**Dexterous robot hand, right hand**

**Who needs it**
- Robotics labs and universities that teach arms to handle tools and household objects made for people.
- They order from our catalogue and expect to mount the hand, plug it in and start work.

**What it must do**
- 22 driven axes: four fingers and a thumb.
- The thumb's pad can meet the little finger's pad. Fingers spreading together reach 15° each way.
- Hold 0.3 kg on every fingertip continuously.
- Press with 15 N for 1 s at the middle of the pad of a straight, unspread finger or thumb, and with 8 N when it is bent.
- Close from flat to fist in 0.3 s, unloaded.
- Each fingertip reports where it is touched and which way its skin is dragged, 25 times a second or more.
- A knocked finger gives way with the power off.

**Size and mass**
- 225 mm at most from wrist face to longest fingertip.
- Palm without thumb: 105 mm wide and 60 mm thick at most.
- Digits 22 mm wide at most beyond the knuckle.
- 1,350 g at most.

**What it connects to**
- The forearm belongs to the arm's maker. We get a mounting face and one lead.
- The arm's split collar (its other side is ISO 9409-1-50-4-M6) grips an oval rim, 61.5 x 49.5 mm and 7.7 mm deep. A 5 mm round key sits at the middle of each side.
- The lead brings 24 V DC, about 150 W at peak, 100 Mbit/s Ethernet and the emergency-stop loop. The stop must cut drive power.

**Use and service**
- Dry rooms, 15 to 30 °C.
- A technician can change a whole digit with hand tools and no press.

**Making it**
- 400 a year.
- We are precision machinists and bench assemblers. Hard tools for housings and covers must serve at least 1,000 pieces a year.

**Design reasoning**

**What the forces ask of each joint**

A finger of human length puts the middle of its pad about 97 mm from the knuckle, 50 mm from the middle joint and 18.5 mm from the end joint. The thumb's pad lies up to 124 mm from its base.

| Axis | Short press needs, N m | Peak given | 0.3 kg needs | Rated given |
|---|---|---|---|---|
| Knuckle | 15 N x 97 mm = 1.46 | 1.9 | 0.29 | 0.77; thumb 0.57, for its shell's warmth |
| Thumb base | 15 N x 124 mm = 1.86 | 3.3 | 0.36 | 1.55 |
| Middle joint | 8 N x 50 mm = 0.40 | 0.64 | 0.15 | 0.34 |
| End joint | 8 N x 18.5 mm = 0.15 | 0.19 | 0.05 | 0.10 |
| Thumb end | 8 N x 20 mm = 0.16 | 0.64 | 0.06 | 0.22 |
| Little-finger roll | – | 0.53 | 0.27 | 0.38 |

In a straight finger the press pushes the hinges against metal stops one degree beyond straight. So the small motors needn't carry 15 N.

**Placing 22 motors without a forearm**

Each of the five knuckles gets flexion and spread (10 axes) and the thumb's base the same (2). Each finger has two further hinges (8) and the thumb one. The last axis rolls the little finger's metacarpal up to 15° toward the thumb.

| Choice | Taken | Lost, and why |
|---|---|---|
| Drives | a gearmotor beside each joint | tendons: their motors need the forearm |
| Knuckle | bevel differential, two motors adding up | one motor an axis: the same 12 mm motor gives 0.95 N m, or 9.8 N at the pad |
| Hinge drive | motor along the link, bevel pair | motor across: 25 mm long in a 22 mm finger; worm: may not yield to a knock |
| Touch | camera behind a soft pad | pressure film: doesn't show drag |

**Two motors behind every knuckle**

Fingers stand 20.5 mm apart (21.5 at the little finger), so two 12 mm motors can't lie side by side. They lie one above the other in a 30° V. Each 100:1 gearmotor drives a side gear through 10:32 teeth, and both side gears mesh with one sector on the finger's yoke. Turning together they bend the finger; turning oppositely they spread it. At 1.9 N m each coarse mesh carries 0.95 / 0.00408 = 233 N.

Sideways, the yoke's weakest section is its upper arm, 5 x 2.1 mm. A full sideways 1.9 N m puts 1.9 / 8.75e-9 = 217 MPa there, under half of 7075's yield; fatigue there is still to be calculated. Finger roots are waisted and the cheeks chamfered, so fingers spread together pass the next knuckle.

**A larger differential for the thumb**

The knuckle's 1.9 N m would leave at most 0.04 N m for the thumb's own weight. The base uses the same layout a third larger, with two 16 mm motors across the heel of the palm, where the hand is thickest.

**Hinges inside an 18 mm finger**

The motor fills the link's tube. A 9:19 bevel pair of module 0.6 sits in a closed barrel and carries 0.64 / 0.00476 = 134 N at peak. The end joint uses 10:22 at module 0.4. A bronze cradle holds the pinion on both sides of its teeth. The wheel's hub runs through both ball bearings and fills the next link's fork, so the shaft is pressed in against the hub and not against a bearing.

**The palm as a comb**

A steel plate sends a rib, 6.6 mm wide, between the motors to each of three knuckle housings. At 19.6 N on the middle fingertip its rib sees about 2.7 N m where the housing begins. It is 4 mm thick there, so it is steel, nearly three times as stiff as aluminium. An aluminium frame at the heel holds the base and roll drives and spreads their heat.

**Pads that are watched from behind**

Clear gel, 1.8 mm thick, lies on a clear support under a dotted, opaque skin. A camera in the nail plate watches the dots. Five cameras of 240 x 240 points at 30 frames a second send 5 x 13.8 = 69 Mbit/s, which fits the Ethernet's 100.

**Pieces, materials and processes**

| Pieces | Material | Process, and what it asks |
|---|---|---|
| Palm frame, housings, yokes, link frames, fingertips | aluminium 7075-T6 | milled, anodised; angled motor seats bored on an angle plate |
| Knuckle plate, both metacarpals | 42CrMo4 | milled |
| Wrist flange, cheeks | stainless 303 | milled, painted with seats masked |
| All bevel gears | 16MnCr5 | metal injection moulded, case-hardened; stock left on ground faces |
| Roll gears | 42CrMo4 | hobbed, hardened |
| Hinge shafts | 42CrMo4 | turned, ground |
| Crosses, bushes, cradles | phosphor bronze | turned or milled |
| Lids, magnet cups, hinge caps | 7075-T6 | turned in one chucking |
| Cheek caps | 5052 | laser-cut |
| Gear guards | stainless 304, 0.2 mm | laser-cut, pressed, trimmed; the thumb base's 800 a year are too few for a hard tool and need a soft one |
| Finger skins, knuckle covers (1,600 of each a year) | PC-ABS | injection moulded, with draft |
| Palm covers, thumb skins (400 a year) | PA12 | sintered, painted; no tool |
| Pad supports; pads | acrylic; silicone | moulded; overmoulded |
| Boards | FR4 | etched, placed |

Bought: 22 gearmotors built to our order (about 410 g together), bearings, angle sensors, cameras, pins, shims and the wrist socket.

**Leads through moving joints**

Each motor has its own driver board, whose shunt limits its current. One 1 mm harness a digit slides in a guide over the knuckle. At each hinge it becomes a flat flex, 0.12 x 0.9 mm, coiled on edge like a clock spring beside the barrel. The stop loop opens a switch in the motor rail. Every lead ends in a keyed plug.

**Building and opening it**

Link drives are built first, with shims and washers picked to set backlash. Each digit then grows from its root outward, and covers go on last. The digit's two dowels place it under its rib, and two M2.5 screws hold it. The thumb's digit goes on after the palm cover, so no cover is trapped behind a press fit. With the digit off, a knuckle motor slides out of its housing once its set screw is out.

**Check against the brief**

| Target | Verdict |
|---|---|
| 22 axes | met |
| Thumb to little finger | to be tested |
| Spread 15° together | not sure yet. Straight ring and middle fingers come closest, toward the thumb: at 15° their axes lie 20.5 x cos 15° – 6 x sin 15° = 18.25 mm apart. First links 18.7 mm wide would touch at about 13°, so theirs are 18.2 mm at the widest. Where they pass, their half widths add up to 9.08 + 8.95 = 18.03 mm, which leaves 0.2 mm. Backlash of ±0.4° can take up 0.36 mm there, so the skins may brush. So may the ring finger's hinge caps farther out, where 0.58 mm of play meets a gap of 0.36 mm. Skins and caps must lose 0.15 mm a side, and their tolerance too |
| 0.3 kg a fingertip | met; the roll is closest, 0.27 of 0.38 N m before the finger's own weight; what is left would hold 200 g halfway along it, a sixth of the whole hand |
| 15 N straight | met, 1.9 / 0.097 = 19.6 N at a finger; at the thumb's base flexion and spread together need at most √2 x 1.86 = 2.6 of 3.3 N m |
| 8 N bent | met, 0.19 / 0.0185 = 10 N |
| Fist in 0.3 s | to be tested; the slowest axis takes 0.16 s at top speed, plus acceleration |
| Touch 25 times a second | 30 pictures; software that reads place and drag from them as fast is still to come; drag reading to be tested |
| Yields unpowered | to be tested; ratios reach 470:1 |
| Length 225 mm | met, 204 |
| Palm 105 x 60 mm | met, 89 wide (about 94 with the little finger rolled in) and 51 thick |
| Digit width 22 mm | met, 19 |
| 1,350 g | about 1,200; to be weighed |
| Collar and keys | rim met, 61.5 x 49.5 x 7.7 mm; the four 5 mm notches still need play for the keys |
| 24 V, about 150 W | just missed; drives are held to 6.3 A, 151 W, and electronics add a few watts, so that limit must drop to 6 A, 144 W |
| Stop cuts drive power | planned, by the motor rail's switch; its circuit must be drawn, and the effect of a failed switch settled |
| Dry rooms, 15 to 30 °C | dry: met, no water to seal out; 30 °C: open until the thumb's 48 °C is tested and the other skins' warmth is known |
| Digit changed with hand tools | open until the bonded liner round the thumb's leads becomes a push fit, and slow: for a finger, back cover, main board, thumb and palm cover come off first, and for the little finger the side cover too |

These points stay open. The manual and the controller's software, without which no lab can start work, aren't in the model yet:
- There are no brakes, so a stop lets the grip go slack and drop a knife or a hot cup. The manual must demand a fence that keeps people out of reach of the arm and of what it drops, whenever the hand holds something that can cut or scald. We must ask the labs whether they can work behind one.
- The slots beside the yokes are open. The hand isn't for sand or powder, and the coarse gears need grease every 500 hours. If labs want to scoop flour, the slots need seals; we have to ask.
- A finger spread alone meets its neighbour, and the thumb can meet the palm. The controller must prevent both.
- Peak torque is for two seconds only: longer would overheat the windings, and the tooth flanks are then above their endurance limit. How many presses they last must be worked out.
- Backlash in the bevel teeth alone moves a straight finger's pad by about ±1 mm.
- At a continuous 0.77 N m the thumb's shell may warm by about 33 K, to be tested. In a 30 °C room that is 63 °C, which can burn on long contact. To stay at 48 °C, the controller holds the thumb's knuckle to 0.77 x √(18 / 33) = 0.57 N m continuously, flexion and spread added, and the test must confirm that limit.
- The gearmotors' figures must be confirmed on first samples.

design.py (build123d, millimetres) builds the pieces and their assembly, and ends with product, the parts list, where each made piece names the folder of its shop programs. Its other words: bodies: what moves as one, the first standing still; joins: how the copies of a body hold; joints: a tree, each at 0 in the pose drawn; stops: copies that meet at the end of a range; couples: gears, screws, belts and cables; cables: drawn only; order: each copy with the way it comes from, and how far; show: about six seconds of the product at work; stands: false if it is held, hung or bolted down; mounted: what a wall, door or bench holds; part_of: the larger machine; yearly: how many are made in a year; spec: the ratings, loads, sizes and flows of such a product; drives: what moves each axis; tools: tool points with their payload. Part 1 of 4:

FILE: design.py
"""Dexterous right hand with 22 driven axes: every motor lies in the hand, and each fingertip has a camera."""
import math
from bisect import bisect
from collections import defaultdict, namedtuple
from functools import cache
from itertools import accumulate
from types import SimpleNamespace as Sizes

from build123d import *


# ---------------------------------------------------------------- sizes
# The hand and each link: X toward the fingertip, Y toward the thumb (the flexion axis), Z out of the back.
KNUCKLES = {"index": (95.7, 31.5, -1), "middle": (98.7, 11, 0), "ring": (92.7, -9.5, -1.5), "little": (86.7, -31, -3)}
PALM_FINGERS = ("index", "middle", "ring")
FINGER_PITCH = 20.5
THUMB_BASE = (21.2, 27, -11.5)
THUMB_SPREAD_CENTRE = 5  # along the spread axis
METACARPAL_LENGTH, METACARPAL_CRANK = 65, 25
METACARPAL_YAW, METACARPAL_ROLL, METACARPAL_PITCH = 14, 30, 11  # how the thumb's knuckle drive lies in it
BASE_TILT = 15  # the thumb's base drives rise toward the back of the hand
ROLL_AXIS = (-25.5, -9.5)  # Y, Z of the little finger's metacarpal

FLEXION, THUMB_FLEXION, BASE_FLEXION, SPREAD, ROLL = (-10, 90), (-30, 80), (-10, 110), (-20, 20), (0, 15)
POSE = {"index": (3, -7, 39, 45), "middle": (26, -17, 38, 79), "ring": (42, -18, 96, 38), "little": (35, -16.5, 99, 36), "thumb": (74, 1, 11)}
BASE_POSE, ROLL_POSE = (50, -11), 4
WRIST_HEIGHT, WRIST_LEAN = 65.3, 21

# Gearmotors: iron-cored brushless motors with outer rotors, three planetary stages and an encoder, built to the maker's order; each stands as case and output
# The last planet carrier slides, greased, onto the tail of a pinion that has bearings and a thrust washer of its own. So the head needs no output bearing, and pulls off once its set screw is out.
# shaft, tail: that tail's diameter and length; only the roll motor has a shaft that stands out, by reach
# constant: mN m an ampere; ohms: of the cold winding; heat: the watts that it may lose for good, which set the rated torque. The driver allows the peak for two seconds
VOLTS, HOT_WINDING, GEARBOX_EFFICIENCY, MESH_EFFICIENCY = 24, 1.2, 0.75, 0.9  # the resistance at 75 C over the cold one; a joint's gears with their bearings
HELD = {"thumb flexion": 0.57, "thumb spread": 0.57}  # N m, both added: the controller allows no more for good, so that the thumb's shell stays at 48 C
KNUCKLE_MOTOR = Sizes(name="Knuckle motor", d=12, length=26, shaft=3, tail=3, reach=0, ratio=100, constant=4.4, ohms=7.6, heat=1.5, grams=19, lock=(2, 3), driver="Driver board")
BASE_MOTOR = Sizes(name="Base motor", d=16, length=26, shaft=4, tail=3, reach=0, ratio=100, constant=5.8, ohms=4.3, heat=2, grams=34, lock=(2.5, 4), driver="Base driver board")
FINGER_MOTOR = Sizes(name="Finger motor", d=12, length=25, shaft=4, tail=2, reach=0, ratio=180, constant=4.8, ohms=9, heat=0.8, grams=18, lock=(2, 3), driver="Link driver board")
SHORT_MOTOR = Sizes(name="Short motor", d=13, length=17, shaft=4, tail=2, reach=0, ratio=180, constant=4.8, ohms=28, heat=1.1, grams=15, lock=(2, 3), driver="Link driver board")
TIP_MOTOR = Sizes(name="Tip motor", d=10, length=17, shaft=3, tail=2, reach=0, ratio=150, constant=4.4, ohms=64, heat=0.8, grams=9, lock=(2, 3), driver="Tip driver board")
ROLL_MOTOR = Sizes(name="Roll motor", d=12, length=20, shaft=3, tail=3, reach=4.6, ratio=216, constant=5.8, ohms=34, heat=1.7, grams=15, lock=(2, 3), driver="Roll driver board")
STAGE = (1, 2)  # start and end of the last planetary stage, behind the tail
SHANK_PLAY, TAIL_ROOM, CARRIER_SETBACK = 0.01, 0.3, 0.1  # of a ground shank; behind its tail and before the carrier, so that no thrust reaches the planets
LOCK_AT, LOCK_DEPTH = 2, 1  # a set screw (lock: thread and length) enters a pocket in each head's solid front flange, and keys the case against torque and thrust
END_CAP = (0.8, 1.2)  # step and length of the encoder's cap, whose side the lead leaves
FLAT = 0.35  # a shaft's flat lies this many diameters from its axis
BOND, SLIP = 0.03, 0.02  # play for retaining compound: under a gear, and at a miniature bearing's thin rings and its lid
PRESS, LIGHT_PRESS, BUSH_PRESS = 0.02, 0.01, 0.03  # interference
LEAD_IN, SEAT_LEAD = 0.3, 0.2  # the second where a wall is thin

# Straight bevel gears with round roots, case-hardened. Journals and thrust faces are ground from the teeth, and each gear is set to its backlash by a shim or thrust washer
# Teeth, pivots, washers and tails get a thin film of colourless, food-grade PFPE grease with PTFE; the mitres are wiped and greased again through their gap every 500 hours
PRESSURE_ANGLE, ADDENDUM, DEDENDUM, ROOT_ROUND, BACKLASH, FACE = 25, 0.9, 1.15, 0.2, 0.05, 0.3
MITRE_TEETH, MITRE_BACKLASH = 12, 0.04
SHIM, WASHER, GRADES = 0.1, 0.3, 0.05  # each is picked within that much of its thickness, in steps of 0.01
SHIMS = {2.5: 4.8, 3: 6, 4: 5, 5: 6, 10: 11.5}  # outside diameter by journal
WASHERS, RING_PLAY = {"Small": (3, 6.4), "Large": (4, 8), "Base": (4, 5.6)}, 0.05  # shank and outside diameter; play of both kinds in the bore
# Spur pair of the little finger's roll
ROLL_MODULE, ROLL_PINION, ROLL_WHEEL, ROLL_GEARS_X, ROLL_MOTOR_ANGLE, ROLL_MOTOR_FACE = 0.5, 17, 37, (9.4, 12.4), 43, 14
ROLL_SEAT, ROLL_HUB, ROLL_SPAN, ROLL_BACKLASH = 5, 3.9, 5.4, 0.08  # the sector's bore, its hub's radius and its half width
ROLL_BEARINGS = (((6, 10, 2.5), 12.6), ((8, 12, 2.5), 33.7))  # size, X of the wrist-side face

# Differentials: two motors in a V drive two side gears, and both turn one sector on the digit's yoke
# Each pinion's shank runs in its steadies: two needle bearings in a knuckle, one long bush at the thumb's base
# Two dowels far apart place each cheek, and its screws stand near the axis, so that the gears' thrust has little leverage on them
KNUCKLE = Sizes(name="Knuckle", k=1, motor=KNUCKLE_MOTOR, module=0.5, pinion=10, wheel=32, vee=15, offset=3.25, nose=21.1,
                mitre_module=0.85, mitre_face=0.4, mitre_r=5.3, mitre_edge=0.8, mitre_run_out=0.12, washer="Small", guard_bore=12,
                pinion_end=8.8, steady=(3, 6.5, 6), steadies=2, bearing=(5, 8, 1.6), inner=7, hub_end=8.4, outer=10, radius=9.1, tail=17.8, cap=7.5, cap_depth=0.4,
                pin=(2.5, 12), trunnion=3, screw=6, screws=((-7.9, 6.4), (-12, 2.4)), dowels=((-15.7, 7), (-7.5, -7.1)), groove=-1.7)
BASE = Sizes(name="Base", k=4 / 3, motor=BASE_MOTOR, module=0.6, pinion=11, wheel=35, vee=-20, offset=4.2, nose=21.6,
             mitre_module=1, mitre_face=0.33, mitre_r=6.1, mitre_edge=0, mitre_run_out=0.5, washer="Base", guard_bore=16,
             pinion_end=11.3, steady=(4, 5.5, 10), steadies=1, bearing=(10, 15, 3), inner=8.9, hub_end=11.5, outer=13.2, radius=11.8, tail=17.2, cap=17, cap_depth=0.5,
             pin=(3, 16), trunnion=4, screw=8, screws=((-10.6, 9), (-10.6, -9), (-14.3, -3.6)), dowels=((-15.1, 10), (-15.1, -10)), groove=0)
CROSS_D, CROSS_HALF, CROSS_FLAT = 5, 3.2, 2  # these and the next, times k
SECTOR_LUGS, SECTOR_BACK, SECTOR_KEY = 4.2, 5.7, 1.2
SECTOR_RELIEF = ((-3.3, 1.3), (-2.3, 3.5), (-2.3, 6.7))  # in modules: its rear corners clear the pinions and the back stop
SECTOR_SLOPE = ((-2.4, 4.6), (-0.1, 9.2))  # X and Z: the base's sector slopes away from its upper pinion
ARM_HALF, ARM_TOP, TONGUE_HALF, TONGUE_BOTTOM, TONGUE_EYE, CLEVIS_DEPTH = 2.5, 7.8, 1.6, -4.2, 2.4, 5.2
RUNNING, END_PLAY = 0.03, 0.06  # play of the plain journals, and between their thrust faces
PIN_PLAY = 0.01  # of a ground pin in its reamed hole: the spread pin in its cross, a dowel in its cheek
GUARD_SHEET, GUARD_GAP, GUARD_CORNER, GUARD_ARC = 0.2, 0.15, 1, 126  # a drawn guard over a side gear's fine teeth: gap to their tips, inside radius, and degrees each way
RIM_HEIGHT = 0.8  # times k: of the rim on a cheek that carries the guard
BRIDGE = (-5.8, 4.9, 8.4)  # front, underside and inner radius of the two bars that carry a knuckle's cheeks forward, over and under the pinions
MAGNET, MAGNET_CUP, MAGNET_SEAT = (2, 1), (1.3, 0.3), 0.25  # a sensor's disc; length and flange of the cup that keeps it off the hub's steel; its recess in the roll journal
STOP_MARGIN = 1  # degrees from the straight end of a range to its metal stop
HEEL, BROW, CHIN = 4, (1.5, 5.2), (-4.6, 1.1)  # radius of the yoke's heel; half width and underside of the housing's lug that stops it; end and wall of the guard under the pinions
CHEEK_CONE = (6, 4.1, 2.8)  # centre behind the axis, start and depth of the chamfer that lets the next finger spread
CHEEK_EDGE = 1  # chamfer round the cheeks of the thumb's base
HOUSING_FRONT, HOUSING_DEPTH, HOUSING_FLAT, HOUSING_WALL = 9.3, 30.5, 8, 2.2
HOUSING_SCREWS, SIDE_SCREWS = ((-21, 7), (-33, 7)), ((-21, -4), (-26.2, -4))  # X, Y on its back; X, Z on its side, for a cover
HOUSING_DOWELS, DOWEL, DOWEL_LENGTHS = ((-25.2, 7), (-37.2, 7)), (2, 2.5), {"Dowel": 5, "Housing dowel": 4}  # X, Y; diameter and pressed depth
HOUSING_FOOT = (-39.2, 3.7, 3.6)  # end, inner side and underside of the foot that lies on its rib and passes the heat on
SHELF = (-38, -1.4, 0.4)  # end, bottom and top of the shelf that cools the two drivers
SHELF_FRONTS, THUMB_DRIVERS = (-30, -31.5), 1.6  # X of their front edges; how far the thumb's two lie aside, clear of its base
HOOD_SCREW, HOOD_WALL, HOOD_END, HOOD_CHANNEL = (-14, 1.1), 2.4, 5.4, (-3.85, -2.35, 1.5)
GUIDE_START = -12.5  # X of the tube in that channel, in which the harness slides
GROOVE = (2, 0.8)  # width and depth of the way for a sensor's flex lead

# Hinges: a bevel pair in a closed barrel; a bronze cradle carries the pinion before and behind its teeth. The wheel's round, ground hub runs through both bearings from ear to ear of the next link,
# and a stepped shaft with a flat is pressed into hub and ears. The hub bears on the far ear meanwhile, so no bearing or magnet feels the press
LARGE = Sizes(name="Large", module=0.6, pinion=9, wheel=19, face=0.33, shaft=4, bearing=(5, 8, 2), seats=(-2.7, 4), radius=6.8, lid=12.3, motor_face=7.6, ear_r=6, ear_out=8.5, cap=11, stem=2,
              travel=100, peak=0.64, speed=12, journal=6.2, cradle=7.2, eye=1.6)
SMALL = Sizes(name="Small", module=0.4, pinion=10, wheel=22, face=0.3, shaft=3, bearing=(4, 7, 2), seats=(-2, 3), radius=6, lid=10, motor_face=6.4, ear_r=5.2, ear_out=7.4, cap=9.5, stem=1.2,
              travel=80, peak=0.19, speed=15, journal=4.6, cradle=5.4, eye=1.4)
PINION_NOSE, SHAFT_HEAD, SHAFT_TIP, HUB_RELIEF = 2, 1, -0.1, 0.1  # diameter; steps in the shaft's diameter, and in the hub's bore under the lid's bearing
HUB_COLLAR = 0.1  # where the hub enters the ring of teeth, it stays as sintered
PINION_RELIEF = (4.8, 0.6)  # diameter and depth: an end joint's pinion clears the barrel's floor in it, and its cradle stops on the rim that is left
LUG_HALF, HEEL_REACH, LEAD_NOTCH = 4, 5, 1.6  # half width of the stop on a barrel; X of the middle link's heels that meet it; half width of the way for a motor's lead
FORK_CORNER = 0.27  # further depth of a fork, so that its milled corners clear the barrel
RING_MAGNET, RING_WALL, SENSOR = 1.4, 0.6, (2.6, 3.4, 0.7)  # a magnet's width and wall, an angle sensor
SENSOR_ANGLE, SENSOR_POCKET, SEAT_WALL = 125, 0.75, 0.4  # where a hinge's sensor lies, how deep it is sunk, and the wall that is left round the bearing
HARNESS, SUPPLY = 1, 1.2  # cables with PTFE power cores of AWG 30 and 28: over a knuckle, and to the drivers in the palm
BOARD_LINK = 0.3  # thickness of the flex between power board and main board, which is 5 wide with two layers of 70 um copper
HINGE_FLEX = (0.12, 0.9)  # thickness and width of the flex through a hinge: two layers of 18 um rolled copper on 12.5 um of polyimide, one for 24 V and ground, one for four signals
COIL_START, COIL_WRAP, COIL_FILL = 100, 600, 0.3  # its coil beside the barrel when the hinge is straight: degrees, and the mean radius as a share of the room
LIP, EAR_GAP, SWING_GAP, CAP_THICK, STEM_LENGTH = 0.4, 0.15, 0.3, 0.5, 2

# Links. Rows of a skin: x, y0, y1, z0, z1, fullness of the section; stop: X and top of the face that the next link meets when it is straight; facet: Z where a sleeve's end falls back
YOKE_REAR, YOKE_FRONT, FULL = 11.5, 14.2, 4.2
YOKE_SPIGOT, SPIGOT_WALL, SLEEVE_WALL = 0.9, 0.6, 1.05
SLEEVE_SEAM = (1.2, 0.4, 0.25)  # the band at the end of a first link's sleeve, and the width and depth of its seam
ROOT_BAND, BAND_STEP = 2.3, 0.15  # the thumb's second band; a finger's band is set back instead of grooved
# Sleeve (palm side) and cover (back) part along the sides, where a bead on each snaps into a groove of the frame; a link's split: height of that seam, and start of the beads
CATCH_GROOVE, BARB, SPLIT_STEP, SLEEVE_DRAFT = (2.6, 0.5), 0.45, (9, 0.6), 0.6  # width and depth; the seam drops that far behind the hinge to that height, and keeps the sleeve off the ears
FLOOR_RIBS = (2.4, 3.4)  # Y of the sides of the ribs that pass a grip on to the frame
WAIST = ((YOKE_REAR - 1, 6.25), (13.2, 6.25), (19, 7), (20.3, 10.4))  # X and half width of a finger's root, which swings past the next knuckle
ROOT_BOSS = (19, 7.7)  # end and half height of the frame where a finger's yoke is screwed on
PROXIMAL = Sizes(name="Proximal", length=47, start=YOKE_FRONT, half=7.3, high=6.8, corner=9, hinge=LARGE, root=None, motor=FINGER_MOTOR, board=28.5, split=(3.5, 22),
                 first=(9.15, -9.3, 10), last=(8.85, -8.85, 9.65), lip=8.8, facet=None, screws=(4.4, 6.2), stop=(HEEL_REACH, 5.9))
THUMB_LINK = Sizes(name="Thumb", length=39, start=YOKE_FRONT, half=7.3, high=7.2, corner=9.3, hinge=LARGE, root=None, motor=SHORT_MOTOR, board=24, split=(3.5, 20),
                   first=(9.5, -9.3, 11.2), last=(9.1, -8.9, 10.6), lip=8.4, facet=-7.8, screws=(5.7, 5.5), stop=(5.4, 6.4))
MIDDLE = Sizes(name="Middle", length=31.5, start=9.6, half=6.3, high=6, corner=7.7, hinge=SMALL, root=LARGE, motor=TIP_MOTOR, board=16.7, split=(2.7, 12),
               first=(8.5, -8.1, 9.55), last=(8, -7.9, 9.3), lip=8, facet=-SMALL.radius, stop=(4.6, 5.6))
# Fingertips: the nail plate lies between seat and top; rows of the pad: x, half width, bottom
FINGERTIP = Sizes(name="Finger", hinge=SMALL, length=26, wall=8.2, heel=MIDDLE.stop[0], seat=4.4, top=6.6, camera=14,
                  pad=((7, 7.8, -8), (13, 7.8, -8), (18.5, 7.5, -6.8), (22.8, 6.3, -3.6), (25, 4.7, 0), (25.8, 3.2, 2.9)))
THUMBTIP = Sizes(name="Thumb", hinge=LARGE, length=28, wall=9.2, heel=THUMB_LINK.stop[0], seat=5, top=7.2, camera=15.5,
                 pad=((8, 8.7, -9.2), (13.5, 8.7, -9.2), (20, 8.1, -7.6), (24.6, 6.6, -3.8), (27, 4.8, 0.4), (27.8, 3.2, 3.4)))
# A pad is clear gel. Its outside takes printed dots and then a thin opaque skin, which the camera sees from behind as a touch dents it
GEL, SUPPORT_WALL, PAD_DRAFT, PAD_PILOT = 1.8, 1.2, 1.5, 0.6
PILOT_SPAN = (3.2, 5.7)  # from the cross wall, with room for the cutter between them
PAD_FACET, NAIL_EDGE, NAIL_GROOVE = 40, 1.6, 0.5
EAR_NOTCH = 1.05  # round between an ear and that facet
CAMERA_D, CAMERA_SEAT = 7, 0.4

# Wrist and palm
FLANGE, FLANGE_DEPTH, RECESS, RECESS_DEPTH, NOTCH = (61.5, 49.5, 2.6), 7.7, (52.5, 39, 3), 6.5, 5
FLANGE_SCREWS, FLANGE_BOSS, FLANGE_SEAT = ((23.6, 11.1), (-23.6, 11.1), (-10.5, -18.3)), (5.5, 5.1), 15  # Y, Z; diameter and height of the pilots round them; X under their heads
RECESS_BLEND, RIM_CHAMFER = 2, 0.7
PALM = ((FLANGE_DEPTH, -31.5, 31.8, -25.6, 24.8, 2.6), (14, -35.8, 34.6, -26.2, 24.8, 2.8), (22, -39.2, 37.6, -26.4, 24.6, 3), (35, -42.6, 41.8, -26, 24, 3.5),
        (48, -44, 45.4, -24.4, 22.8, 4.6), (66, -44, 45, -21.2, 19.8, 6), (78, -43.8, 44.6, -19, 17, 7), (90, -43.4, 44, -16, 13.4, 7))
COVER_WALL, COVER_SEAM, COVER_SETBACK = 1.4, -3, 11
SEAM_GAP, COVER_GAP = 0.1, 0.4  # beside moulded and sintered edges
PALM_HOLLOWS = (((30, 17, -82.4), 59.5), ((37, 66, -34), 33.4), ((41, 52.6, -45.5), 30.7))  # centres and radii; the thumb swings through them
THUMB_CUT, THUMB_CUT_CORNER = (12.4, 35), 3.5  # radius and far end of the cut-out
THUMB_CUT_EDGE = ((0, -1.5), (8.5, -1.5), (13, 0.9), (THUMB_CUT[1], 2.2))  # its edge toward the back of the hand
SIDE_COVER = (38, -20.4, 0.8, 4)  # start, edge of the fixed covers, slit on the back, slit in the palm
FOOT_TOP, GEAR_ROOM, TOWER_END, FRAME_END = 10.3, 12.6, 27.7, 36.2  # along X
FRAME_OUTLINE = ((31, 8), (-29, 8), (-32, -8), (-21, -15), (-5, -15), (-5, -23.6), (7, -22), (15, -19.5), (27, -11.5), (31, 0))
FOOT_PAD = ((-25, -5), (-25, -15), (-15.5, -15), (-15.5, -28), (10, -20), (10, -5))  # round the flange's palm-side screw
FRAME_CORNER, BASE_ROOM = 3.2, 12  # the second is the radius round the thumb's base, whose upper lip is the metacarpal's back stop
TOWER_OUTLINE = ((24, 7), (24, 8), (20, 8), (20, 19), (-1.8, 19), (-9.8, 8), (-13, 8), (-13, 7))
SOCKET = (17, 14, 19)  # X, Y and seat of the wrist socket
SOCKET_CABLES = (TOWER_END, SOCKET[1], SOCKET[2] - 5)  # where its leads leave the tower
PLATE_THICK, PLATE_SPINE, RIB_ROUND, PLATE_SCREWS = 4, 45, 2.2, ((32, -6), (32, 2), (26.8, 27.3))
RIB_KEEL = 4  # further depth of a rib between spine and housing, for the heat
PLATE_TAB = (23.4, 23.6)  # the corner of its tab beside the tower
PALM_POSTS, BACK_SCREWS = ((40.7, -16), (40.7, 18)), ((49, -2.5), (49, 18), (64, -2.5), (70, 18))
POST_D, POST_FLOOR, WELL, SIDE_PAD = 6.4, 2, 4.2, 2.7  # the covers' screw posts, and the pad on a knuckle housing
INSERT = (3, 4)  # hole and length of an M2 heat-set insert
LITTLE_WEB = (36.4, 39.4)
NECK_END, THROAT = 22, ((9, -6), (12.4, 1.8))  # of the thumb's metacarpal
CRANK_X, CRANK_Y, CRANK_Z = (-53.5, -48), -5.5, 4  # its part behind the gearmotors
SHELL = ((-59, -6, 4, 1.5, 12, 2.2), (-56, -9, 8, -7, 15, 2.4), (-50, -11.8, 11.5, -15.8, 17.7, 2.6), (-43, -13.3, 13.1, -19.8, 19.7, 2.8), (-32, -13.7, 14.2, -20, 19, 2.8),
         (-20, -13.5, 14.4, -17.7, 17.4, 2.8), (-10, -13.1, 13.8, -15.6, 15.6, 3), (0, -12.7, 12.7, -13.4, 13.5, 3.4), (9, -12, 11.6, -11.4, 11.4, 3.8))
SHELL_WALL, SHELL_SEAM, SHELL_SCREWS, SHELL_POST = 1.2, -2, ((-12.5, 12.8), (-41.5, -2.5)), 4.6
SHELL_HOOD, SHELL_CHEEK, SHELL_THROAT = -1.5, -3, -10.2  # X of the hood's edge, of the round cheeks' centre and of the edge under the thumb
SHELL_HEEL = ((13.4, 1), (19.4, -30))  # the facet that clears the palm, seen from the clevis
SHELL_FLAT = ((-0.2, -0.96, -0.17), 19.2)  # normal and distance of the flat on its finger side
SHELL_NOTCH = (-56, -2, 6)  # X, Z and diameter
SHELL_HEEL_END = (-45.5, -9)  # X and Z where the inner shell's heel ends

SCOOP_AT, SCOOP_TURN = (111.8, 52, -96.7), (-62, -47, 72.5)
SCOOP = Sizes(length=80.5, half=20.6, floor=-25.3, rim=3.6, taper=9, corner=6.5, bilge=4, wall=1.2, shoulder=(55, -2.6), handle_z=-1.6, way=(1, -0.4, -0.32), travel=110, gripped=38,
              handle=((5.1, 6), (6.2, 15), (7.9, 32), (8.9, 55), (8.9, 76), (6.8, 83), (0, 85)))

# Boards
DRIVER, MAIN_BOARD, POWER_BOARD = (17, 9, 0.8), (58, 16.5, 1), (27, 27, 1.6)
SHUNTS = {"Base driver board": 150, "Driver board": 200, "Link driver board": 390, "Roll driver board": 680, "Tip driver board": 1000}  # milliohms: one circuit, and the shunt sets each motor's current limit
DRIVER_PLUGS = {"harness in": (-7.1, -2.1), "motor": (-7.1, 2.1), "harness out": (7.1, -2.1), "sensor": (7.1, 2.1)}
SHELF_PLUGS = {**DRIVER_PLUGS, "sensor": (-4.4, -2.8)}  # a knuckle's driver has no harness out, and all three sockets on the end that stands out behind the housing
PLUG_HEIGHT = 0.6
MAIN_AT, MAIN_HOLES = (36.7, 5.4), ((-22.4, 1.5), (21.6, -2))
MAIN_CUT = ((MAIN_BOARD[0] / 2, -3), (25.6, 0), (25.6, MAIN_BOARD[1] / 2))  # lets the wall of the back cover's cut-out pass
POWER_AT, POWER_HOLES = (1, -7), ((-4.5, 10), (3.5, -10))
MAIN_PLUGS = {"index": (25.6, -6.7), "middle": (4.6, -6.7), "ring": (-16, -6.7), "little": (-25, -6.7), "thumb": (21.6, 6.7), "thumb knuckle": (17, 6.7),
              "base A": (-16.8, 6.7), "base B": (-21.4, 6.7), "roll": (-26, 6.7), "Ethernet": (12.4, 6.7), "link": (-1.5, -6.7)}
POWER_PLUGS = {"index": (-1.6, 5.6), "middle": (-6.3, 5.6), "ring": (-11, 5.6), "little": (-11, -1), "link": (3, 11.6), "inlet": (9.5, 11.6)}
SPACER = 2
PLATE_CABLES, THUMB_CABLE, ROLL_LEAD = (40.6, 10.5), 25, 1  # X, Y of the hole in the plate; Y of the thumb's; Z of the roll motor's groove
# Bore, hole and length of the cables' liners; they are slit, and go round a lead once its plug has passed the hole or it has been laid in through a slot
BUSHES = {"Tip": (1.4, 2.6, 1.6), "Yoke": (1.1, 1.6, 2.7), "Guide": (1.1, 1.5, 12), "Frame": (3.2, 4, 7.2), "Supply": (4.4, 5, PLATE_THICK)}
CABLE_SLOT = 2.6

# ---------------------------------------------------------------- features
PITCH = {1.6: 0.35, 2: 0.4, 2.5: 0.45, 3: 0.5}
CLEAR = {1.6: 1.8, 2: 2.2, 2.5: 2.7, 3: 3.2}
SUNK_HEAD = {1.6: 3, 2: 4.48, 2.5: 5.6, 3: 6.72}
REAMER_ROOM = 0.6
CAP_HEAD, BUTTON_HEAD = {1.6: 3, 2: 3.8}, (5.7, 1.65)
WAFER_HEAD = 0.6  # so low that the yoke's screws clear the cheeks at full flexion and spread
X, Y, Z = Vector(1, 0, 0), Vector(0, 1, 0), Vector(0, 0, 1)
STANDING = (Align.CENTER, Align.CENTER, Align.MIN)
ALONG_Y = Location(Plane((0, 0, 0), x_dir=-X, z_dir=Y))  # a wheel's own Z on the flexion axis
BACKWARD = Location(Plane((0, 0, 0), x_dir=Y, z_dir=-X))  # a pinion's own Z toward its motor
FORWARD = Location(Plane.YZ)
Bore = namedtuple("Bore", "kind at way d depth lead", defaults=[0])  # lead: the chamfer at its mouth; kind: drill, tap, sink (d is the screw's), ream (through), thread (through), dowel (reamed, blind), seat (a fit with a floor), spot (flat, no fit)


def point(place, *p):
    return (place * Pos(*p)).position


def heading(place, way):
    return point(place, *way) - place.position


def moved(place, holes):
    return [h._replace(at=point(place, *h.at), way=heading(place, h.way)) for h in holes]


def turned(outline, place=Location(), mode=Mode.ADD):
    """Revolves (radius, height) points about the Z of place."""
    face = Face(Wire.make_polygon([(r, 0, z) for r, z in outline]))
    revolve(place * face, Axis(place.position, heading(place, Z)), mode=mode)


def drill(holes):
    for kind, at, way, d, depth, lead in holes:
        r = d / 2
        if kind in ("tap", "dowel"):
            core, run_out = (r - PITCH[d] / 2, depth + 2 * PITCH[d]) if kind == "tap" else (r - 0.05, depth + REAMER_ROOM)
            outline = [(r, 0), (r, depth), (core, depth), (core, run_out), (0, run_out + core * math.tan(math.radians(20)))]
        elif kind == "sink":
            head, r = SUNK_HEAD[d] / 2, CLEAR[d] / 2
            outline = [(head, 0), (r, head - r), (r, depth), (0, depth)]
        else:
            outline = [(r, 0), (r, depth), (0, depth + r * math.tan(math.radians(20)) * (kind == "drill"))]
        if lead:
            outline[:1] = [(r + lead, 0), (r, lead)]
        turned([(0, 0), *outline], Location(Plane(at, z_dir=way)), Mode.SUBTRACT)


def block(x, y, z, mode=Mode.ADD, place=Location()):
    """A box between pairs of coordinates."""
    with Locations(place * Pos(sum(x) / 2, sum(y) / 2, sum(z) / 2)):
        Box(abs(x[1] - x[0]), abs(y[1] - y[0]), abs(z[1] - z[0]), mode=mode)


def prism(sketch, way, start, end, mode=Mode.ADD, place=Location()):
    """Extrudes a sketch drawn as seen along X (y, z), Y (x, z) or Z (x, y) from start to end."""
    plane = Plane.YZ if way == X else Plane.XZ if way == Y else Plane.XY
    return extrude(place * Pos(way * start) * Location(plane) * sketch, end - start, dir=heading(place, way), mode=mode)


def outline(*points, radius=0):
    with BuildSketch() as s:
        with BuildLine():
            Polyline(*points, close=True)
        make_face()
        if radius:
            fillet(s.vertices(), radius)
    return s.sketch


def d_section(d, play=0.0, step=0.0):
    """A shaft's section with its flat toward +x; a step widens only the round."""
    with BuildSketch() as s:
        Circle((d + play + step) / 2)
        with Locations((FLAT * d + play / 2 + d / 2, 0)):
            Rectangle(d, 2 * d, mode=Mode.SUBTRACT)
    return s.sketch


def eye(radius, end, centre=0):
    """A strap with a round end about centre, cut square at x = end."""
    with BuildSketch() as s:
        with Locations((centre, 0)):
            Circle(radius)
        with Locations(((centre + end) / 2, 0)):
            Rectangle(abs(end - centre), 2 * radius)
    return s.sketch


def oval_points(y0, y1, z0, z1, n, count, lower=False):
    """Evenly spaced points of a superellipse (n: 2 an ellipse, 6 nearly square), or of a lower half that hangs from z1."""
    power = lambda v: math.copysign(abs(round(v, 12)) ** (2 / n), v)
    mid, high = (z1, z1 - z0) if lower else ((z0 + z1) / 2, (z1 - z0) / 2)
    turns = [math.pi * (1 + k / 800 if lower else 1 + k / 400) for k in range(801)]
    fine = [((y0 + y1) / 2 + (y1 - y0) / 2 * power(math.cos(t)), mid + high * power(math.sin(t))) for t in turns]
    run = [0, *accumulate(math.dist(a, b) for a, b in zip(fine, fine[1:]))]
    spots = [(bisect(run, s := run[-1] * k / count) - 1, s) for k in range(count)]
    points = [tuple(a + (b - a) * (s - run[i]) / (run[i + 1] - run[i]) for a, b in zip(fine[i], fine[i + 1])) for i, s in spots]
    return points + fine[-1:] * lower


def oval(y0, y1, z0, z1, n):
    with BuildSketch() as s:
        with BuildLine():
            Spline(*oval_points(y0, y1, z0, z1, n, 40), periodic=True)
        make_face()
    return s.sketch


def even(rows, count):
    """Rows at even steps, on curves that pass through the given ones and never overshoot them."""
    steps = [math.hypot(b[0] - a[0], max(abs(v - u) for u, v in zip(a[1:5], b[1:5]))) for a, b in zip(rows, rows[1:])]
    rates = [[(v - u) / h for u, v in zip(a, b)] for a, b, h in zip(rows, rows[1:], steps)]
    slopes = [rates[0], *([2 * p * q / (p + q) if p * q > 0 else 0 for p, q in zip(a, b)] for a, b in zip(rates, rates[1:])), rates[-1]]
    out = []
    for i in range(count):
        s, k = i * sum(steps) / (count - 1), 0
        while k < len(steps) - 1 and s > steps[k]:
            s, k = s - steps[k], k + 1
        t, h = s / steps[k], steps[k]
        out.append([(1 + 2 * t) * (1 - t) ** 2 * a + t * (1 - t) ** 2 * h * p + t * t * (3 - 2 * t) * b + t * t * (t - 1) * h * q
                    for a, b, p, q in zip(rows[k], rows[k + 1], slopes[k], slopes[k + 1])])
    return out


@cache
def skin(rows, wall=0.0, lower=False):
    """A smooth solid along X through rows; with wall, the room inside it."""
    if wall:
        near = [(rows[max(k - 1, 0)], rows[min(k + 1, len(rows) - 1)]) for k in range(len(rows))]
        rows = [[r[0], *(r[i] + wall * math.hypot(1, (b[i] - a[i]) / (b[0] - a[0])) * (1 if i % 2 else -1) for i in range(1, 5)), r[5]] for r, (a, b) in zip(rows, near)]
        rows[0][0], rows[-1][0] = rows[0][0] - 0.1, rows[-1][0] + 0.1
    sections = []
    for x, *sizes in even(rows, 2 * len(rows)) if len(rows) > 2 else rows:
        points = [Vector(x, *p) for p in oval_points(*sizes, 20 if lower else 40, lower)]
        curve = Edge.make_spline(points, periodic=not lower, parameters=list(range(len(points) + (not lower))))
        sections.append(Wire([curve, Edge.make_line(points[-1], points[0])] if lower else [curve]))
    return Solid.make_loft(sections)


# ---------------------------------------------------------------- gears
def bevel(module, teeth, mate, face=FACE, backlash=BACKLASH):
    """The cones of a straight bevel gear whose apex is the origin and whose axis is Z."""
    pitch, length = math.atan2(teeth, mate), module * math.hypot(teeth, mate) / 2
    spot = lambda share, up: (share * (length * math.sin(pitch) + up * module * math.cos(pitch)), share * (length * math.cos(pitch) - up * module * math.sin(pitch)))
    tip = spot(1, ADDENDUM)
    return Sizes(module=module, teeth=teeth, pitch=pitch, length=length, face=face, backlash=backlash, toe_root=spot(1 - face, -DEDENDUM - 0.05), toe_tip=spot(1 - face, ADDENDUM),
                 rim=lambda r: (r, r * tip[1] / tip[0]))


def involute_gap(module, teeth, pressure, backlash, radius):
    """Half the angle of a tooth gap at that radius."""
    a = math.radians(pressure)
    b = math.acos(min(module * teeth / 2 * math.cos(a) / radius, 1))
    return (math.pi / 2 + backlash / 2 / module) / teeth - (math.tan(a) - a) + (math.tan(b) - b)


def gap_wire(module, teeth, pressure, backlash, depth, height, round_root=0.0):
    """One tooth gap on +X of a spur gear, or of a bevel gear's back cone."""
    pitch = module * teeth / 2
    root, top = pitch - (depth - round_root) * module, pitch + height * module
    start = max(root, pitch * math.cos(math.radians(pressure)))
    spot = lambda r, s: Vector(r * math.cos(a := involute_gap(module, teeth, pressure, backlash, r)), s * r * math.sin(a))
    edges = [Edge.make_three_point_arc(spot(start, s), spot((start + top) / 2, s), spot(top, s)) for s in (1, -1)]
    floor = Edge.make_three_point_arc(spot(root, 1), (pitch - depth * module, 0), spot(root, -1)) if round_root else Edge.make_line(spot(root, 1), spot(root, -1))
    edges += [floor, Edge.make_line(spot(top, 1), spot(top, -1))]
    edges += [Edge.make_line(spot(root, s), spot(start, s)) for s in (1, -1) if start > root]
    return Wire(edges)


def cut_bevel_teeth(g, first_gap=0, apex=0, run_out=0.9, run_in=0.05):
    virtual = g.teeth / math.cos(g.pitch)
    line, out = Vector(math.sin(g.pitch), 0, math.cos(g.pitch)), Vector(math.cos(g.pitch), 0, -math.sin(g.pitch))
    gap = Solid.make_loft([Plane((line * g.length - out * g.module * virtual / 2) * f, x_dir=out, z_dir=line) * gap_wire(g.module * f, virtual, PRESSURE_ANGLE, g.backlash * f, DEDENDUM, ADDENDUM + 0.45, ROOT_ROUND)
                           for f in (1 - g.face - run_in, 1 + run_out * g.module / g.length)], ruled=True)
    with Locations((0, 0, apex)), PolarLocations(0, g.teeth, first_gap):
        add(gap, mode=Mode.SUBTRACT)


def bevel_pinion(g, motor, face, end, shroud, nose=(), stock=0.0):
    """Shrouded teeth on a solid shank, whose tail has a flat for the gearmotor's carrier. The shroud's back is the thrust face; stock is left on it, on the flat and, with draft, on the shank."""
    r, tail = (motor.shaft - SHANK_PLAY) / 2, face + motor.tail
    with BuildPart() as p:
        turned([*(nose or [(0, g.toe_tip[1])]), g.toe_tip, g.rim(shroud), (shroud, end + stock), (r + 2.5 * stock, end + stock), (r + stock, tail - LEAD_IN), (r - LEAD_IN, tail), (0, tail)])
        cut_bevel_teeth(g, 180 / g.teeth, run_out=0.6, run_in=0.14 * (not nose) or 0.04)
        block((FLAT * motor.shaft + stock, motor.shaft), (-motor.shaft, motor.shaft), (face, tail), Mode.SUBTRACT)
    return p.part


def differential_pinion(d, stock=0.0):
    return bevel_pinion(bevel(d.module, d.pinion, d.wheel), d.motor, d.nose, d.pinion_end, d.module * (d.pinion / 2 + 0.7), stock=stock)


def hinge_gears(h):
    """Pinion, wheel, and the radius of the wheel's rim."""
    return bevel(h.module, h.pinion, h.wheel, h.face), bevel(h.module, h.wheel, h.pinion, h.face), h.module * (h.wheel / 2 + 0.1)


def cradle_wall(h):
    """Front and back of the wall that carries the pinion's nose, from the hinge's axis."""
    return h.bearing[0] / 2 + 0.15, round(hinge_gears(h)[0].toe_tip[1] - 2 * GRADES, 2)


def cradle_mouth(h):
    """It leaves room for the thickest thrust washer."""
    return h.motor_face - WASHER - GRADES


def hinge_pinion(h, motor, stock=0.0):
    """Its nose and its shroud are journals, with stock for grinding."""
    g, r, front = hinge_gears(h)[0], (PINION_NOSE - RUNNING) / 2, cradle_wall(h)[0]
    nose = [(0, front), (r - 0.1, front), (r + stock, front + 0.1 + stock), (r + stock, g.toe_tip[1])]
    return bevel_pinion(g, motor, h.motor_face, h.motor_face - WASHER, (h.journal - RUNNING) / 2 + stock, nose, stock)


def cradle_holes(h):
    (front, back), mouth = cradle_wall(h), cradle_mouth(h)
    return [Bore("seat", (0, 0, mouth), -Z, h.journal, mouth - back), Bore("ream", (0, 0, back), -Z, PINION_NOSE, back - front)]


def cradle_floor(h):
    """The floor of the cradle's seat in the frame, clear of the hinge's bearing."""
    return h.bearing[1] / 2 + SEAT_WALL


def cradle(h, bored=True):
    """A cup round the pinion, open on +X where the wheel meshes; the flat on -X lies on the barrel's floor and clocks it."""
    (front, back), (_, wheel, rim), r = cradle_wall(h), hinge_gears(h), (h.cradle - BOND) / 2
    with BuildPart() as p:
        turned([(0, front), (r, front), (r, cradle_mouth(h)), (0, cradle_mouth(h))])
        block((round(wheel.toe_tip[1] - 0.15, 2), 5), (-5, 5), (0, rim + 0.15), Mode.SUBTRACT)
        block((-5, h.seats[0] + 0.05), (-5, 5), (0, cradle_floor(h)), Mode.SUBTRACT)
        turned([(0, front), (h.eye, front), (h.eye, back), (0, back)])
        if bored:
            drill(cradle_holes(h))
    return p.part


def hub_end(h):
    """The wheel's hub fills the fork of the next link."""
    return barrel_sides(h)[1] + EAR_GAP - END_PLAY / 2


def hub_collar(h):
    """It begins level with the toes of the teeth."""
    return round(hinge_gears(h)[1].toe_tip[1] - 0.05, 1)


def hinge_wheel(h, stock=0.0):
    """Stock is left in the bore for the broach, and on hub, ends and back for grinding, with draft."""
    (_, g, r), hub, end, relief = hinge_gears(h), (h.bearing[0] - SLIP) / 2, hub_end(h), (h.shaft + HUB_RELIEF) / 2
    back, mouth = h.seats[1] - SHIM + stock, [(hub + stock, end - SEAT_LEAD), (hub - 0.1, end + stock)]
    with BuildPart() as p:
        turned([(0, -end - stock), *[(a, -b) for a, b in mouth[::-1]], (hub + 2 * stock, hub_collar(h)), (hub + HUB_COLLAR, hub_collar(h)), (hub + HUB_COLLAR, g.toe_root[1]),
                g.toe_root, g.toe_tip, g.rim(r), (r, back), (hub + 1.5 * stock, back), *mouth, (relief, end + stock), (relief, h.seats[1]), (0, h.seats[1] - relief / 4)])
        cut_bevel_teeth(g)
        prism(d_section(h.shaft, -2 * stock, -LIGHT_PRESS), Z, -end - 1, end, Mode.SUBTRACT)
    return p.part


def mitre(d):
    return bevel(d.mitre_module, MITRE_TEETH, MITRE_TEETH, d.mitre_face, MITRE_BACKLASH)


def side_hub(d):
    """It runs in a knuckle's bush, and is bonded in a ball bearing at the thumb's base."""
    return (d.bearing[0] - (RUNNING if d is KNUCKLE else SLIP)) / 2


def side_gear(d, stock=0.0):
    """Outer teeth for the motor's pinion, inner teeth for the sector; stock is left on hub, bore and both thrust faces for grinding."""
    outer, inner = bevel(d.module, d.wheel, d.pinion), mitre(d)
    r, hub, bore, boss = d.module * (d.wheel / 2 + 0.2), side_hub(d), d.trunnion / 2 - stock, SHIMS[d.bearing[0]] / 2
    toe_root, toe_tip, rim = [(a, b + d.offset) for a, b in (outer.toe_root, outer.toe_tip, outer.rim(r))]
    thrust, shoulder = CROSS_HALF * d.k + END_PLAY / 2 - stock, d.inner - SHIM + stock
    with BuildPart() as p:
        turned([(bore, thrust), (CROSS_D * d.k / 2 - 0.1, thrust), inner.toe_root, inner.toe_tip, inner.rim(d.mitre_r), (d.mitre_r, toe_root[1]), toe_root, toe_tip, rim,
                (r, d.inner - 0.2), (boss, d.inner - 0.2), (boss, shoulder), (hub + stock, shoulder), (hub + stock, d.hub_end - 0.15 - stock), (hub - 0.15, d.hub_end), (bore, d.hub_end)])
        cut_bevel_teeth(outer, apex=d.offset)
        cut_bevel_teeth(inner, 90 + 180 / MITRE_TEETH, run_out=d.mitre_run_out)
    return p.part


def sector_slope():
    """What the base's sector loses beside its upper pinion."""
    r = BASE.mitre_r
    with BuildPart() as p:
        prism(outline(*SECTOR_SLOPE, (-r, SECTOR_SLOPE[1][1])), Y, ARM_HALF * BASE.k, r)
    return p.part


def sector(d, stock=0.0):
    """The differential's output: two lugs key it to the upper arm of the yoke, and its shim lies between them. Stock is left in the bore, on the foot and on the shim's seat."""
    g, r, back, foot = mitre(d), d.mitre_r, SECTOR_BACK * d.k, CROSS_FLAT * d.k + END_PLAY - stock / 2
    bore, lugs, top = (d.pin[0] + BOND) / 2 - stock, SECTOR_LUGS * d.k, back + SECTOR_KEY * d.k
    heel = [(r, back - d.mitre_edge), (r - d.mitre_edge, back)] if d.mitre_edge else [(r, back)]
    with BuildPart() as p:
        turned([(bore, foot), (2 * d.k, foot), (2.1 * d.k, g.toe_root[1]), g.toe_root, g.toe_tip, g.rim(r), *heel, (lugs, back), (lugs - 0.1, top), (bore, top)])
        cut_bevel_teeth(g, 90, run_out=0.5)
        block((-r, r), (-ARM_HALF * d.k - BOND / 2, ARM_HALF * d.k + BOND / 2), (back - SHIM + stock, top), Mode.SUBTRACT)
        relief = [(x * g.module, y * g.module) for x, y in SECTOR_RELIEF]
        prism(outline(*relief, (-2 * r, 2 * r), (-2 * r, -2 * r), *[(x, -y) for x, y in relief[::-1]]), Z, 0, top, Mode.SUBTRACT)
        if d is BASE:
            add(sector_slope(), mode=Mode.SUBTRACT)
    return p.part


def spur_blank(teeth):
    Cylinder(ROLL_MODULE * (teeth / 2 + 1), ROLL_GEARS_X[1] - ROLL_GEARS_X[0], align=STANDING)


def cut_spur_teeth(teeth):
    gap = Solid.extrude(Face(gap_wire(ROLL_MODULE, teeth, 20, ROLL_BACKLASH, 1.25, 1.3)), Z * (ROLL_GEARS_X[1] - ROLL_GEARS_X[0]))
    with PolarLocations(0, teeth, 180 / teeth):
        add(gap, mode=Mode.SUBTRACT)


def make_roll_pinion():
    with BuildPart() as p:
        spur_blank(ROLL_PINION)
        cut_spur_teeth(ROLL_PINION)
        prism(d_section(ROLL_MOTOR.shaft, BOND), Z, 0, 5, Mode.SUBTRACT)
    return p.part


def make_roll_sector(bored=True):
    with BuildSketch() as fan:
        Circle(ROLL_HUB)
        add(outline((0, -ROLL_HUB), (12, -ROLL_SPAN), (12, ROLL_SPAN), (0, ROLL_HUB)))
    with BuildPart() as p:
        spur_blank(ROLL_WHEEL)
        prism(fan.sketch, Z, 0, 5, Mode.INTERSECT)
        if bored:
            cut_spur_teeth(ROLL_WHEEL)
            prism(d_section(ROLL_SEAT, BOND), Z, 0, 5, Mode.SUBTRACT)
    return p.part


def make_knuckle_pinion(stock=0.0):
    return differential_pinion(KNUCKLE, stock)


def make_base_pinion(stock=0.0):
    return differential_pinion(BASE, stock)


def make_large_pinion(stock=0.0):
    return hinge_pinion(LARGE, FINGER_MOTOR, stock)


def make_small_pinion(stock=0.0):
    return hinge_pinion(SMALL, TIP_MOTOR, stock)


def make_large_cradle(bored=True):
    return cradle(LARGE, bored)


def make_small_cradle(bored=True):
    return cradle(SMALL, bored)


def make_large_wheel(stock=0.0):
    return hinge_wheel(LARGE, stock)


def make_small_wheel(stock=0.0):
    return hinge_wheel(SMALL, stock)


def make_knuckle_side_gear(stock=0.0):
    return side_gear(KNUCKLE, stock)


def make_base_side_gear(stock=0.0):
    return side_gear(BASE, stock)


def make_knuckle_sector(stock=0.0):
    return sector(KNUCKLE, stock)


def make_base_sector(stock=0.0):
    return sector(BASE, stock)

# ---------------------------------------------------------------- differentials
SIDES = (Location(), Rot(180, 0, 0))


def motor_axis(d):
    """Z runs from the bevel pair's apex back through the pinion and its gearmotor."""
    return Pos(0, d.offset, 0) * Rot(0, -d.vee, 0) * BACKWARD


def differential_holes(d, depth, lead=0):
    """What one gearmotor and its cheek need in their housing; the motor's seat starts depth from the apex."""
    holes = moved(motor_axis(d), [Bore("seat", (0, 0, depth), -Z, d.motor.d, depth - d.nose), Bore("ream", (0, 0, d.nose), -Z, d.steady[1] - PRESS * (d is KNUCKLE), d.nose - d.pinion_end + 1.5, lead)])
    holes += [Bore("tap", (x, d.inner, z), -Y, 2, d.screw - (d.outer - d.inner) + 0.7) for x, z in d.screws]
    return holes + [Bore("dowel", (x, d.inner, z), -Y, DOWEL[0], DOWEL[1] + 0.2, SEAT_LEAD) for x, z in d.dowels]


def cross_end(d):
    return d.hub_end + MAGNET_CUP[1] - MAGNET_CUP[0] - 0.2


def cross_holes(d):
    return [Bore("ream", (0, 0, CROSS_FLAT * d.k), -Z, d.pin[0] + PIN_PLAY, 2 * CROSS_FLAT * d.k, 0.15)]


def cross_outline(d):
    r, body, half, end = (d.trunnion - RUNNING) / 2, CROSS_D * d.k / 2, CROSS_HALF * d.k, cross_end(d)
    side = [(body, half), (r, half), (r, end - LEAD_IN), (r - LEAD_IN, end), (0, end)]
    return [(a, -b) for a, b in side[::-1]] + side


def cross(d, bored=True):
    """Its trunnions lie in the side gears, and the spread pin passes through it."""
    with BuildPart() as p:
        turned(cross_outline(d), ALONG_Y)
        block((-10, 10), (-20, 20), (-CROSS_FLAT * d.k, CROSS_FLAT * d.k), Mode.INTERSECT)
        if bored:
            drill(cross_holes(d))
    return p.part


def cheek_holes(d):
    thick = d.outer - d.inner
    seat, lip = (d.bearing[1], d.bearing[0] + 0.5) if d is KNUCKLE else (d.bearing[1] + SLIP, d.bearing[1] - 1)
    return [Bore("seat", (0, d.inner, 0), Y, seat, d.bearing[2], LEAD_IN), Bore("spot", (0, d.outer, 0), -Y, lip, thick),
            Bore("spot", (0, d.outer, 0), -Y, d.cap + 0.1, d.cap_depth), *(Bore("ream", (x, d.inner, z), Y, DOWEL[0] + PIN_PLAY, thick, SEAT_LEAD) for x, z in d.dowels),
            *(Bore("sink", (x, d.outer, z), -Y, 2, thick) for x, z in d.screws)]


def cheek(d, bored=True):
    """Carries a side gear's bearing, and on its rim the guard."""
    rim, room, seat = d.inner - RIM_HEIGHT * d.k, d.module * (d.wheel / 2 + 0.2) + 0.2, d.radius - GUARD_SHEET - 2 * BOND
    with BuildPart() as p:
        turned([(room, rim), (seat, rim), (seat, d.inner), (room, d.inner)], ALONG_Y)
        block((-d.tail, -0.62 * d.radius), (0, d.inner), (-d.radius, d.radius), Mode.SUBTRACT)
        prism(eye(d.radius, -d.tail + 0.05), Y, d.inner, d.outer)
        if d is BASE:
            r, y = d.radius, d.outer
            turned([(r - CHEEK_EDGE, y), (r, y - CHEEK_EDGE), (r + 1, y - CHEEK_EDGE), (r + 1, y)], ALONG_Y, Mode.SUBTRACT)
            block((0.05 - d.tail, 0), (d.inner, y), (-r, r))
        else:
            centre, start, depth = CHEEK_CONE
            edge = 2 * d.radius - start
            revolve(Face(Wire.make_polygon([(start, d.outer), (edge, d.outer), (edge, d.outer - 2 * depth)])).rotate(axis := Axis((-centre, 0, 0), Y), -80), axis, 160, mode=Mode.SUBTRACT)
        block((-d.tail, 0), (d.outer - GROOVE[1], d.outer), (d.groove - GROOVE[0] / 2, d.groove + GROOVE[0] / 2), Mode.SUBTRACT)
        if bored:
            drill(cheek_holes(d))
    return p.part


def guard_form(d, wall, top):
    """What lies inside a guard, or with wall inside its outer face: a cone along the tips of the teeth, and a skirt up to top."""
    r, slope = d.radius - GUARD_SHEET - BOND + wall, bevel(d.module, d.wheel, d.pinion).rim(1)[1]
    apex, floor = d.offset - (GUARD_GAP + wall) * math.hypot(1, slope), d.guard_bore / 2 - 1
    with BuildPart() as p:
        turned([(0, apex + slope * floor), (floor, apex + slope * floor), (r, apex + slope * r), (r, top), (0, top)])
        fillet(p.edges().filter_by(GeomType.CIRCLE).sort_by(Axis.Z)[1], GUARD_CORNER + wall)
    return p.part


def guard_mouth(d):
    """Corners of the wedge through which the pinion reaches the teeth."""
    x, y = (2 * d.radius * turn(math.radians(180 - GUARD_ARC)) for turn in (math.cos, math.sin))
    return (0, 0), (x, -y), (x, y)


def guard(d):
    """Keeps grit off a side gear's outer teeth, and the grease on them."""
    with BuildPart() as p:
        add(guard_form(d, GUARD_SHEET, d.inner))
        add(guard_form(d, 0, d.inner + 1), mode=Mode.SUBTRACT)
        Cylinder(d.guard_bore / 2, 2 * d.inner, mode=Mode.SUBTRACT)
        prism(outline(*guard_mouth(d)), Z, 0, d.outer, Mode.SUBTRACT)
    return p.part


def cheek_cap(d):
    with BuildPart() as p:
        Cylinder(d.cap / 2, 0.5, align=STANDING)
    return p.part


def make_knuckle_bush():
    """Takes a side gear's journal and its thrust; its bore is burnished to size after pressing."""
    bore, d, width = KNUCKLE.bearing
    r = (d + BUSH_PRESS) / 2
    with BuildPart() as p:
        turned([(bore / 2, 0), (r, 0), (r, width - LEAD_IN), (r - 0.1, width), (bore / 2, width)])
    return p.part


def magnet_cup_outline(d):
    """From the closed end to the face of the flange, which lies on the hub's end at z = 0."""
    (length, flange), r = MAGNET_CUP, (d.trunnion - BOND) / 2
    return [(r - 0.15, flange - length), (r, flange - length + 0.15), (r, 0), (d.trunnion / 2 + 0.5, 0), (d.trunnion / 2 + 0.5, flange)]


def magnet_cup(d):
    length, flange = MAGNET_CUP
    with BuildPart() as p:
        turned([(0, flange - length), *magnet_cup_outline(d), (0, flange)])
        drill([Bore("spot", (0, 0, flange), -Z, MAGNET[0] + 0.1, MAGNET[1])])
    return p.part


def clevis(d, end):
    """The tongue that reaches between the side gears and takes cross and sector on one pin."""
    k = d.k
    prism(eye(ARM_HALF * k, end), Z, SECTOR_BACK * k, ARM_TOP * k)
    with BuildSketch() as tongue:
        Circle(TONGUE_EYE * k)
        Rectangle(end, 2 * TONGUE_HALF * k, align=(Align.MIN, Align.CENTER))
    prism(tongue.sketch, Z, TONGUE_BOTTOM * k, SECTOR_BACK * k)
    low, mouth = -CROSS_FLAT * k - END_PLAY / 2, -TONGUE_EYE * k
    prism(outline((-10, low), (CLEVIS_DEPTH * k + 0.5, low), (CLEVIS_DEPTH * k + 0.5, SECTOR_BACK * k), (-10, SECTOR_BACK * k), radius=1.1), Y, -5, 5, Mode.SUBTRACT)
    prism(outline((mouth + LEAD_IN, low), (mouth - 1, low), (mouth - 1, low - LEAD_IN - 1)), Y, -5, 5, Mode.SUBTRACT)


def clevis_holes(d):
    """A light press, under which the thin lower eye stays elastic; wicking compound then locks the pin in the upper eye."""
    return [Bore("ream", (0, 0, TONGUE_BOTTOM * d.k), Z, d.pin[0] - LIGHT_PRESS, d.pin[1], SEAT_LEAD)]


def housing_holes():
    d, (front, rear) = KNUCKLE, HOUSING_SCREWS
    one = differential_holes(d, HOUSING_DEPTH, LEAD_IN) + moved(motor_axis(d), [Bore("tap", (0, d.motor.d / 2 + HOUSING_WALL, d.nose + LOCK_AT), -Y, 2, HOUSING_WALL + 0.8)])
    return [*one, *moved(SIDES[1], one), Bore("tap", (*front, HOUSING_FLAT), -Z, 2.5, 5.7), Bore("thread", (*rear, HOUSING_FLAT), -Z, 2.5, HOUSING_FLAT - HOUSING_FOOT[2]),
            *(Bore("dowel", (x, y, HOUSING_FLAT), -Z, DOWEL[0], DOWEL[1] + 0.2, LEAD_IN) for x, y in HOUSING_DOWELS),
            Bore("tap", (*HOOD_SCREW, d.radius), -Z, 1.6, 3.4), *(Bore("tap", (x, -d.outer, z), Y, 2, 4) for x, z in SIDE_SCREWS)]


def rib_holes(place, extra=0):
    """What the knuckle housing at that place needs in its rib, which is thicker than the plate by extra."""
    top, thick = HOUSING_FLAT + PLATE_THICK + extra, PLATE_THICK + extra
    return moved(place, [*(Bore("sink", (x, y, top), -Z, 2.5, thick) for x, y in HOUSING_SCREWS), *(Bore("ream", (x, y, top), -Z, DOWEL[0] + SLIP, thick) for x, y in HOUSING_DOWELS)])


def make_knuckle_housing(bored=True):
    d = KNUCKLE
    a, reach = math.radians(d.vee), d.motor.d / 2 + HOUSING_WALL
    rear = lambda z: (-(HOUSING_DEPTH - abs(z) * math.sin(a)) / math.cos(a), z)
    far = -2 * reach - 2
    with BuildPart() as p:
        block((-d.tail, -HOUSING_FRONT), (-d.inner, d.inner), (-d.radius, d.radius))
        prism(outline((-d.tail, -HOUSING_FLAT), (-d.tail, HOUSING_FLAT), rear(HOUSING_FLAT), rear(SHELF[2]), (SHELF[0], SHELF[2]), SHELF[:2], rear(SHELF[1]), rear(-HOUSING_FLAT)), Y, -d.outer, d.outer)
        for side in SIDES:
            boss = outline((-d.tail, -HOUSING_FLAT), rear(-HOUSING_FLAT), rear(far), (-d.tail, far))
            with BuildPart():
                prism(boss, Y, 2 * d.offset - d.outer, d.outer, place=side)
                with Locations(side * motor_axis(d)):
                    Cylinder(reach, 2 * HOUSING_DEPTH + 2, mode=Mode.INTERSECT)
            block((SHELF[0], -d.tail), (d.outer - GROOVE[1], d.outer), (d.groove - GROOVE[0] / 2, d.groove + GROOVE[0] / 2), Mode.SUBTRACT, side)
        foot_end, foot_side, foot_bottom = HOUSING_FOOT
        block((foot_end, -d.tail), (foot_side, d.outer), (foot_bottom, HOUSING_FLAT))
        prism(Pos(0, (SHELF[2] + foot_bottom) / 2) * eye((foot_bottom - SHELF[2]) / 2, foot_end, SHELF_FRONTS[0]), Y, 0, d.outer, Mode.SUBTRACT)
        # the back stop, and the guard under the pinions, which also stops the tongue past full flexion
        with BuildPart():
            block((-HOUSING_FRONT, 0), (-BROW[0], BROW[0]), (BROW[1], d.radius))
            block((-HEEL, 10), (-5, 5), (0, 20), Mode.SUBTRACT, Rot(0, FLEXION[0] - STOP_MARGIN, 0))
        block((-HOUSING_FRONT, CHIN[0]), (-d.inner, d.inner), (-d.radius, CHIN[1] - d.radius))
        with BuildSketch(mode=Mode.PRIVATE) as bridge:
            add(outline((-HOUSING_FRONT, BRIDGE[1]), BRIDGE[:2], (BRIDGE[0], d.radius), (-HOUSING_FRONT, d.radius)))
            Circle(BRIDGE[2], mode=Mode.SUBTRACT)
        for side in SIDES:
            prism(bridge.sketch, Y, -d.inner, d.inner, place=side)
        if bored:
            drill(housing_holes())
    return p.part


def make_knuckle_cover():
    """Lies over the gears; the channel under it holds the harness's guide."""
    d = KNUCKLE
    with BuildPart() as p:
        with BuildSketch(Plane.XY.offset(d.radius)) as plan:
            with Locations((0.5 - d.tail, 0)):
                Rectangle(d.tail + HOOD_END - 0.5, 2 * d.outer - 0.4, align=(Align.MIN, Align.CENTER))
            fillet(plan.vertices().group_by(Axis.X)[-1], 6)
        extrude(amount=HOOD_WALL)
        fillet([e for e in p.edges().group_by(Axis.Z)[-1] if e.center().X > 1 - d.tail], 1.5)
        block((-d.tail, HOOD_END), HOOD_CHANNEL[:2], (d.radius, d.radius + HOOD_CHANNEL[2]), Mode.SUBTRACT)
        block((-d.tail, HOOD_SCREW[0] + 1), HOOD_CHANNEL[:2], (d.radius, d.radius + HOOD_WALL), Mode.SUBTRACT)
        drill([Bore("sink", (*HOOD_SCREW, d.radius + HOOD_WALL), -Z, 1.6, HOOD_WALL)])
    return p.part


def make_knuckle_cross(bored=True):
    return cross(KNUCKLE, bored)


def make_base_cross(bored=True):
    return cross(BASE, bored)


def make_knuckle_cheek(bored=True):
    return cheek(KNUCKLE, bored)


def make_base_cheek(bored=True):
    return cheek(BASE, bored)


def make_knuckle_guard():
    return guard(KNUCKLE)


def make_base_guard():
    return guard(BASE)


def make_knuckle_cap():
    return cheek_cap(KNUCKLE)


def make_base_cap():
    return cheek_cap(BASE)


def make_knuckle_magnet_cup():
    return magnet_cup(KNUCKLE)


def make_base_magnet_cup():
    return magnet_cup(BASE)


# ---------------------------------------------------------------- links
YOKE_SEAT, YOKE_CABLE = 13.2, (-2.4, 8.35)  # under the screw heads; Y, Z of the harness


def yoke_screws(link):
    return [(s * link.screws[0], t * link.screws[1]) for s in (1, -1) for t in (1, -1)]


def yoke_holes(link):
    holes = [h for y, z in yoke_screws(link) for h in (Bore("drill", (YOKE_FRONT, y, z), -X, CLEAR[1.6], 1.6), Bore("spot", (YOKE_REAR, y, z), X, 3.1, YOKE_SEAT - YOKE_REAR))]
    holes += [Bore("spot", (YOKE_FRONT + YOKE_SPIGOT, 0, 0), -X, link.motor.d - 2 * SPIGOT_WALL, YOKE_SPIGOT + 0.2)]  # room behind the gearmotor
    return holes + [Bore("spot", (YOKE_FRONT, *YOKE_CABLE), -X, *BUSHES["Yoke"][1:])] + clevis_holes(KNUCKLE)


def waist(mode=Mode.SUBTRACT):
    """All that lies beside a finger's root."""
    for s in (1, -1):
        prism(outline(*[(x, s * y) for x, y in (*WAIST, (WAIST[0][0], WAIST[-1][1]))]), Z, -12, 12, mode)
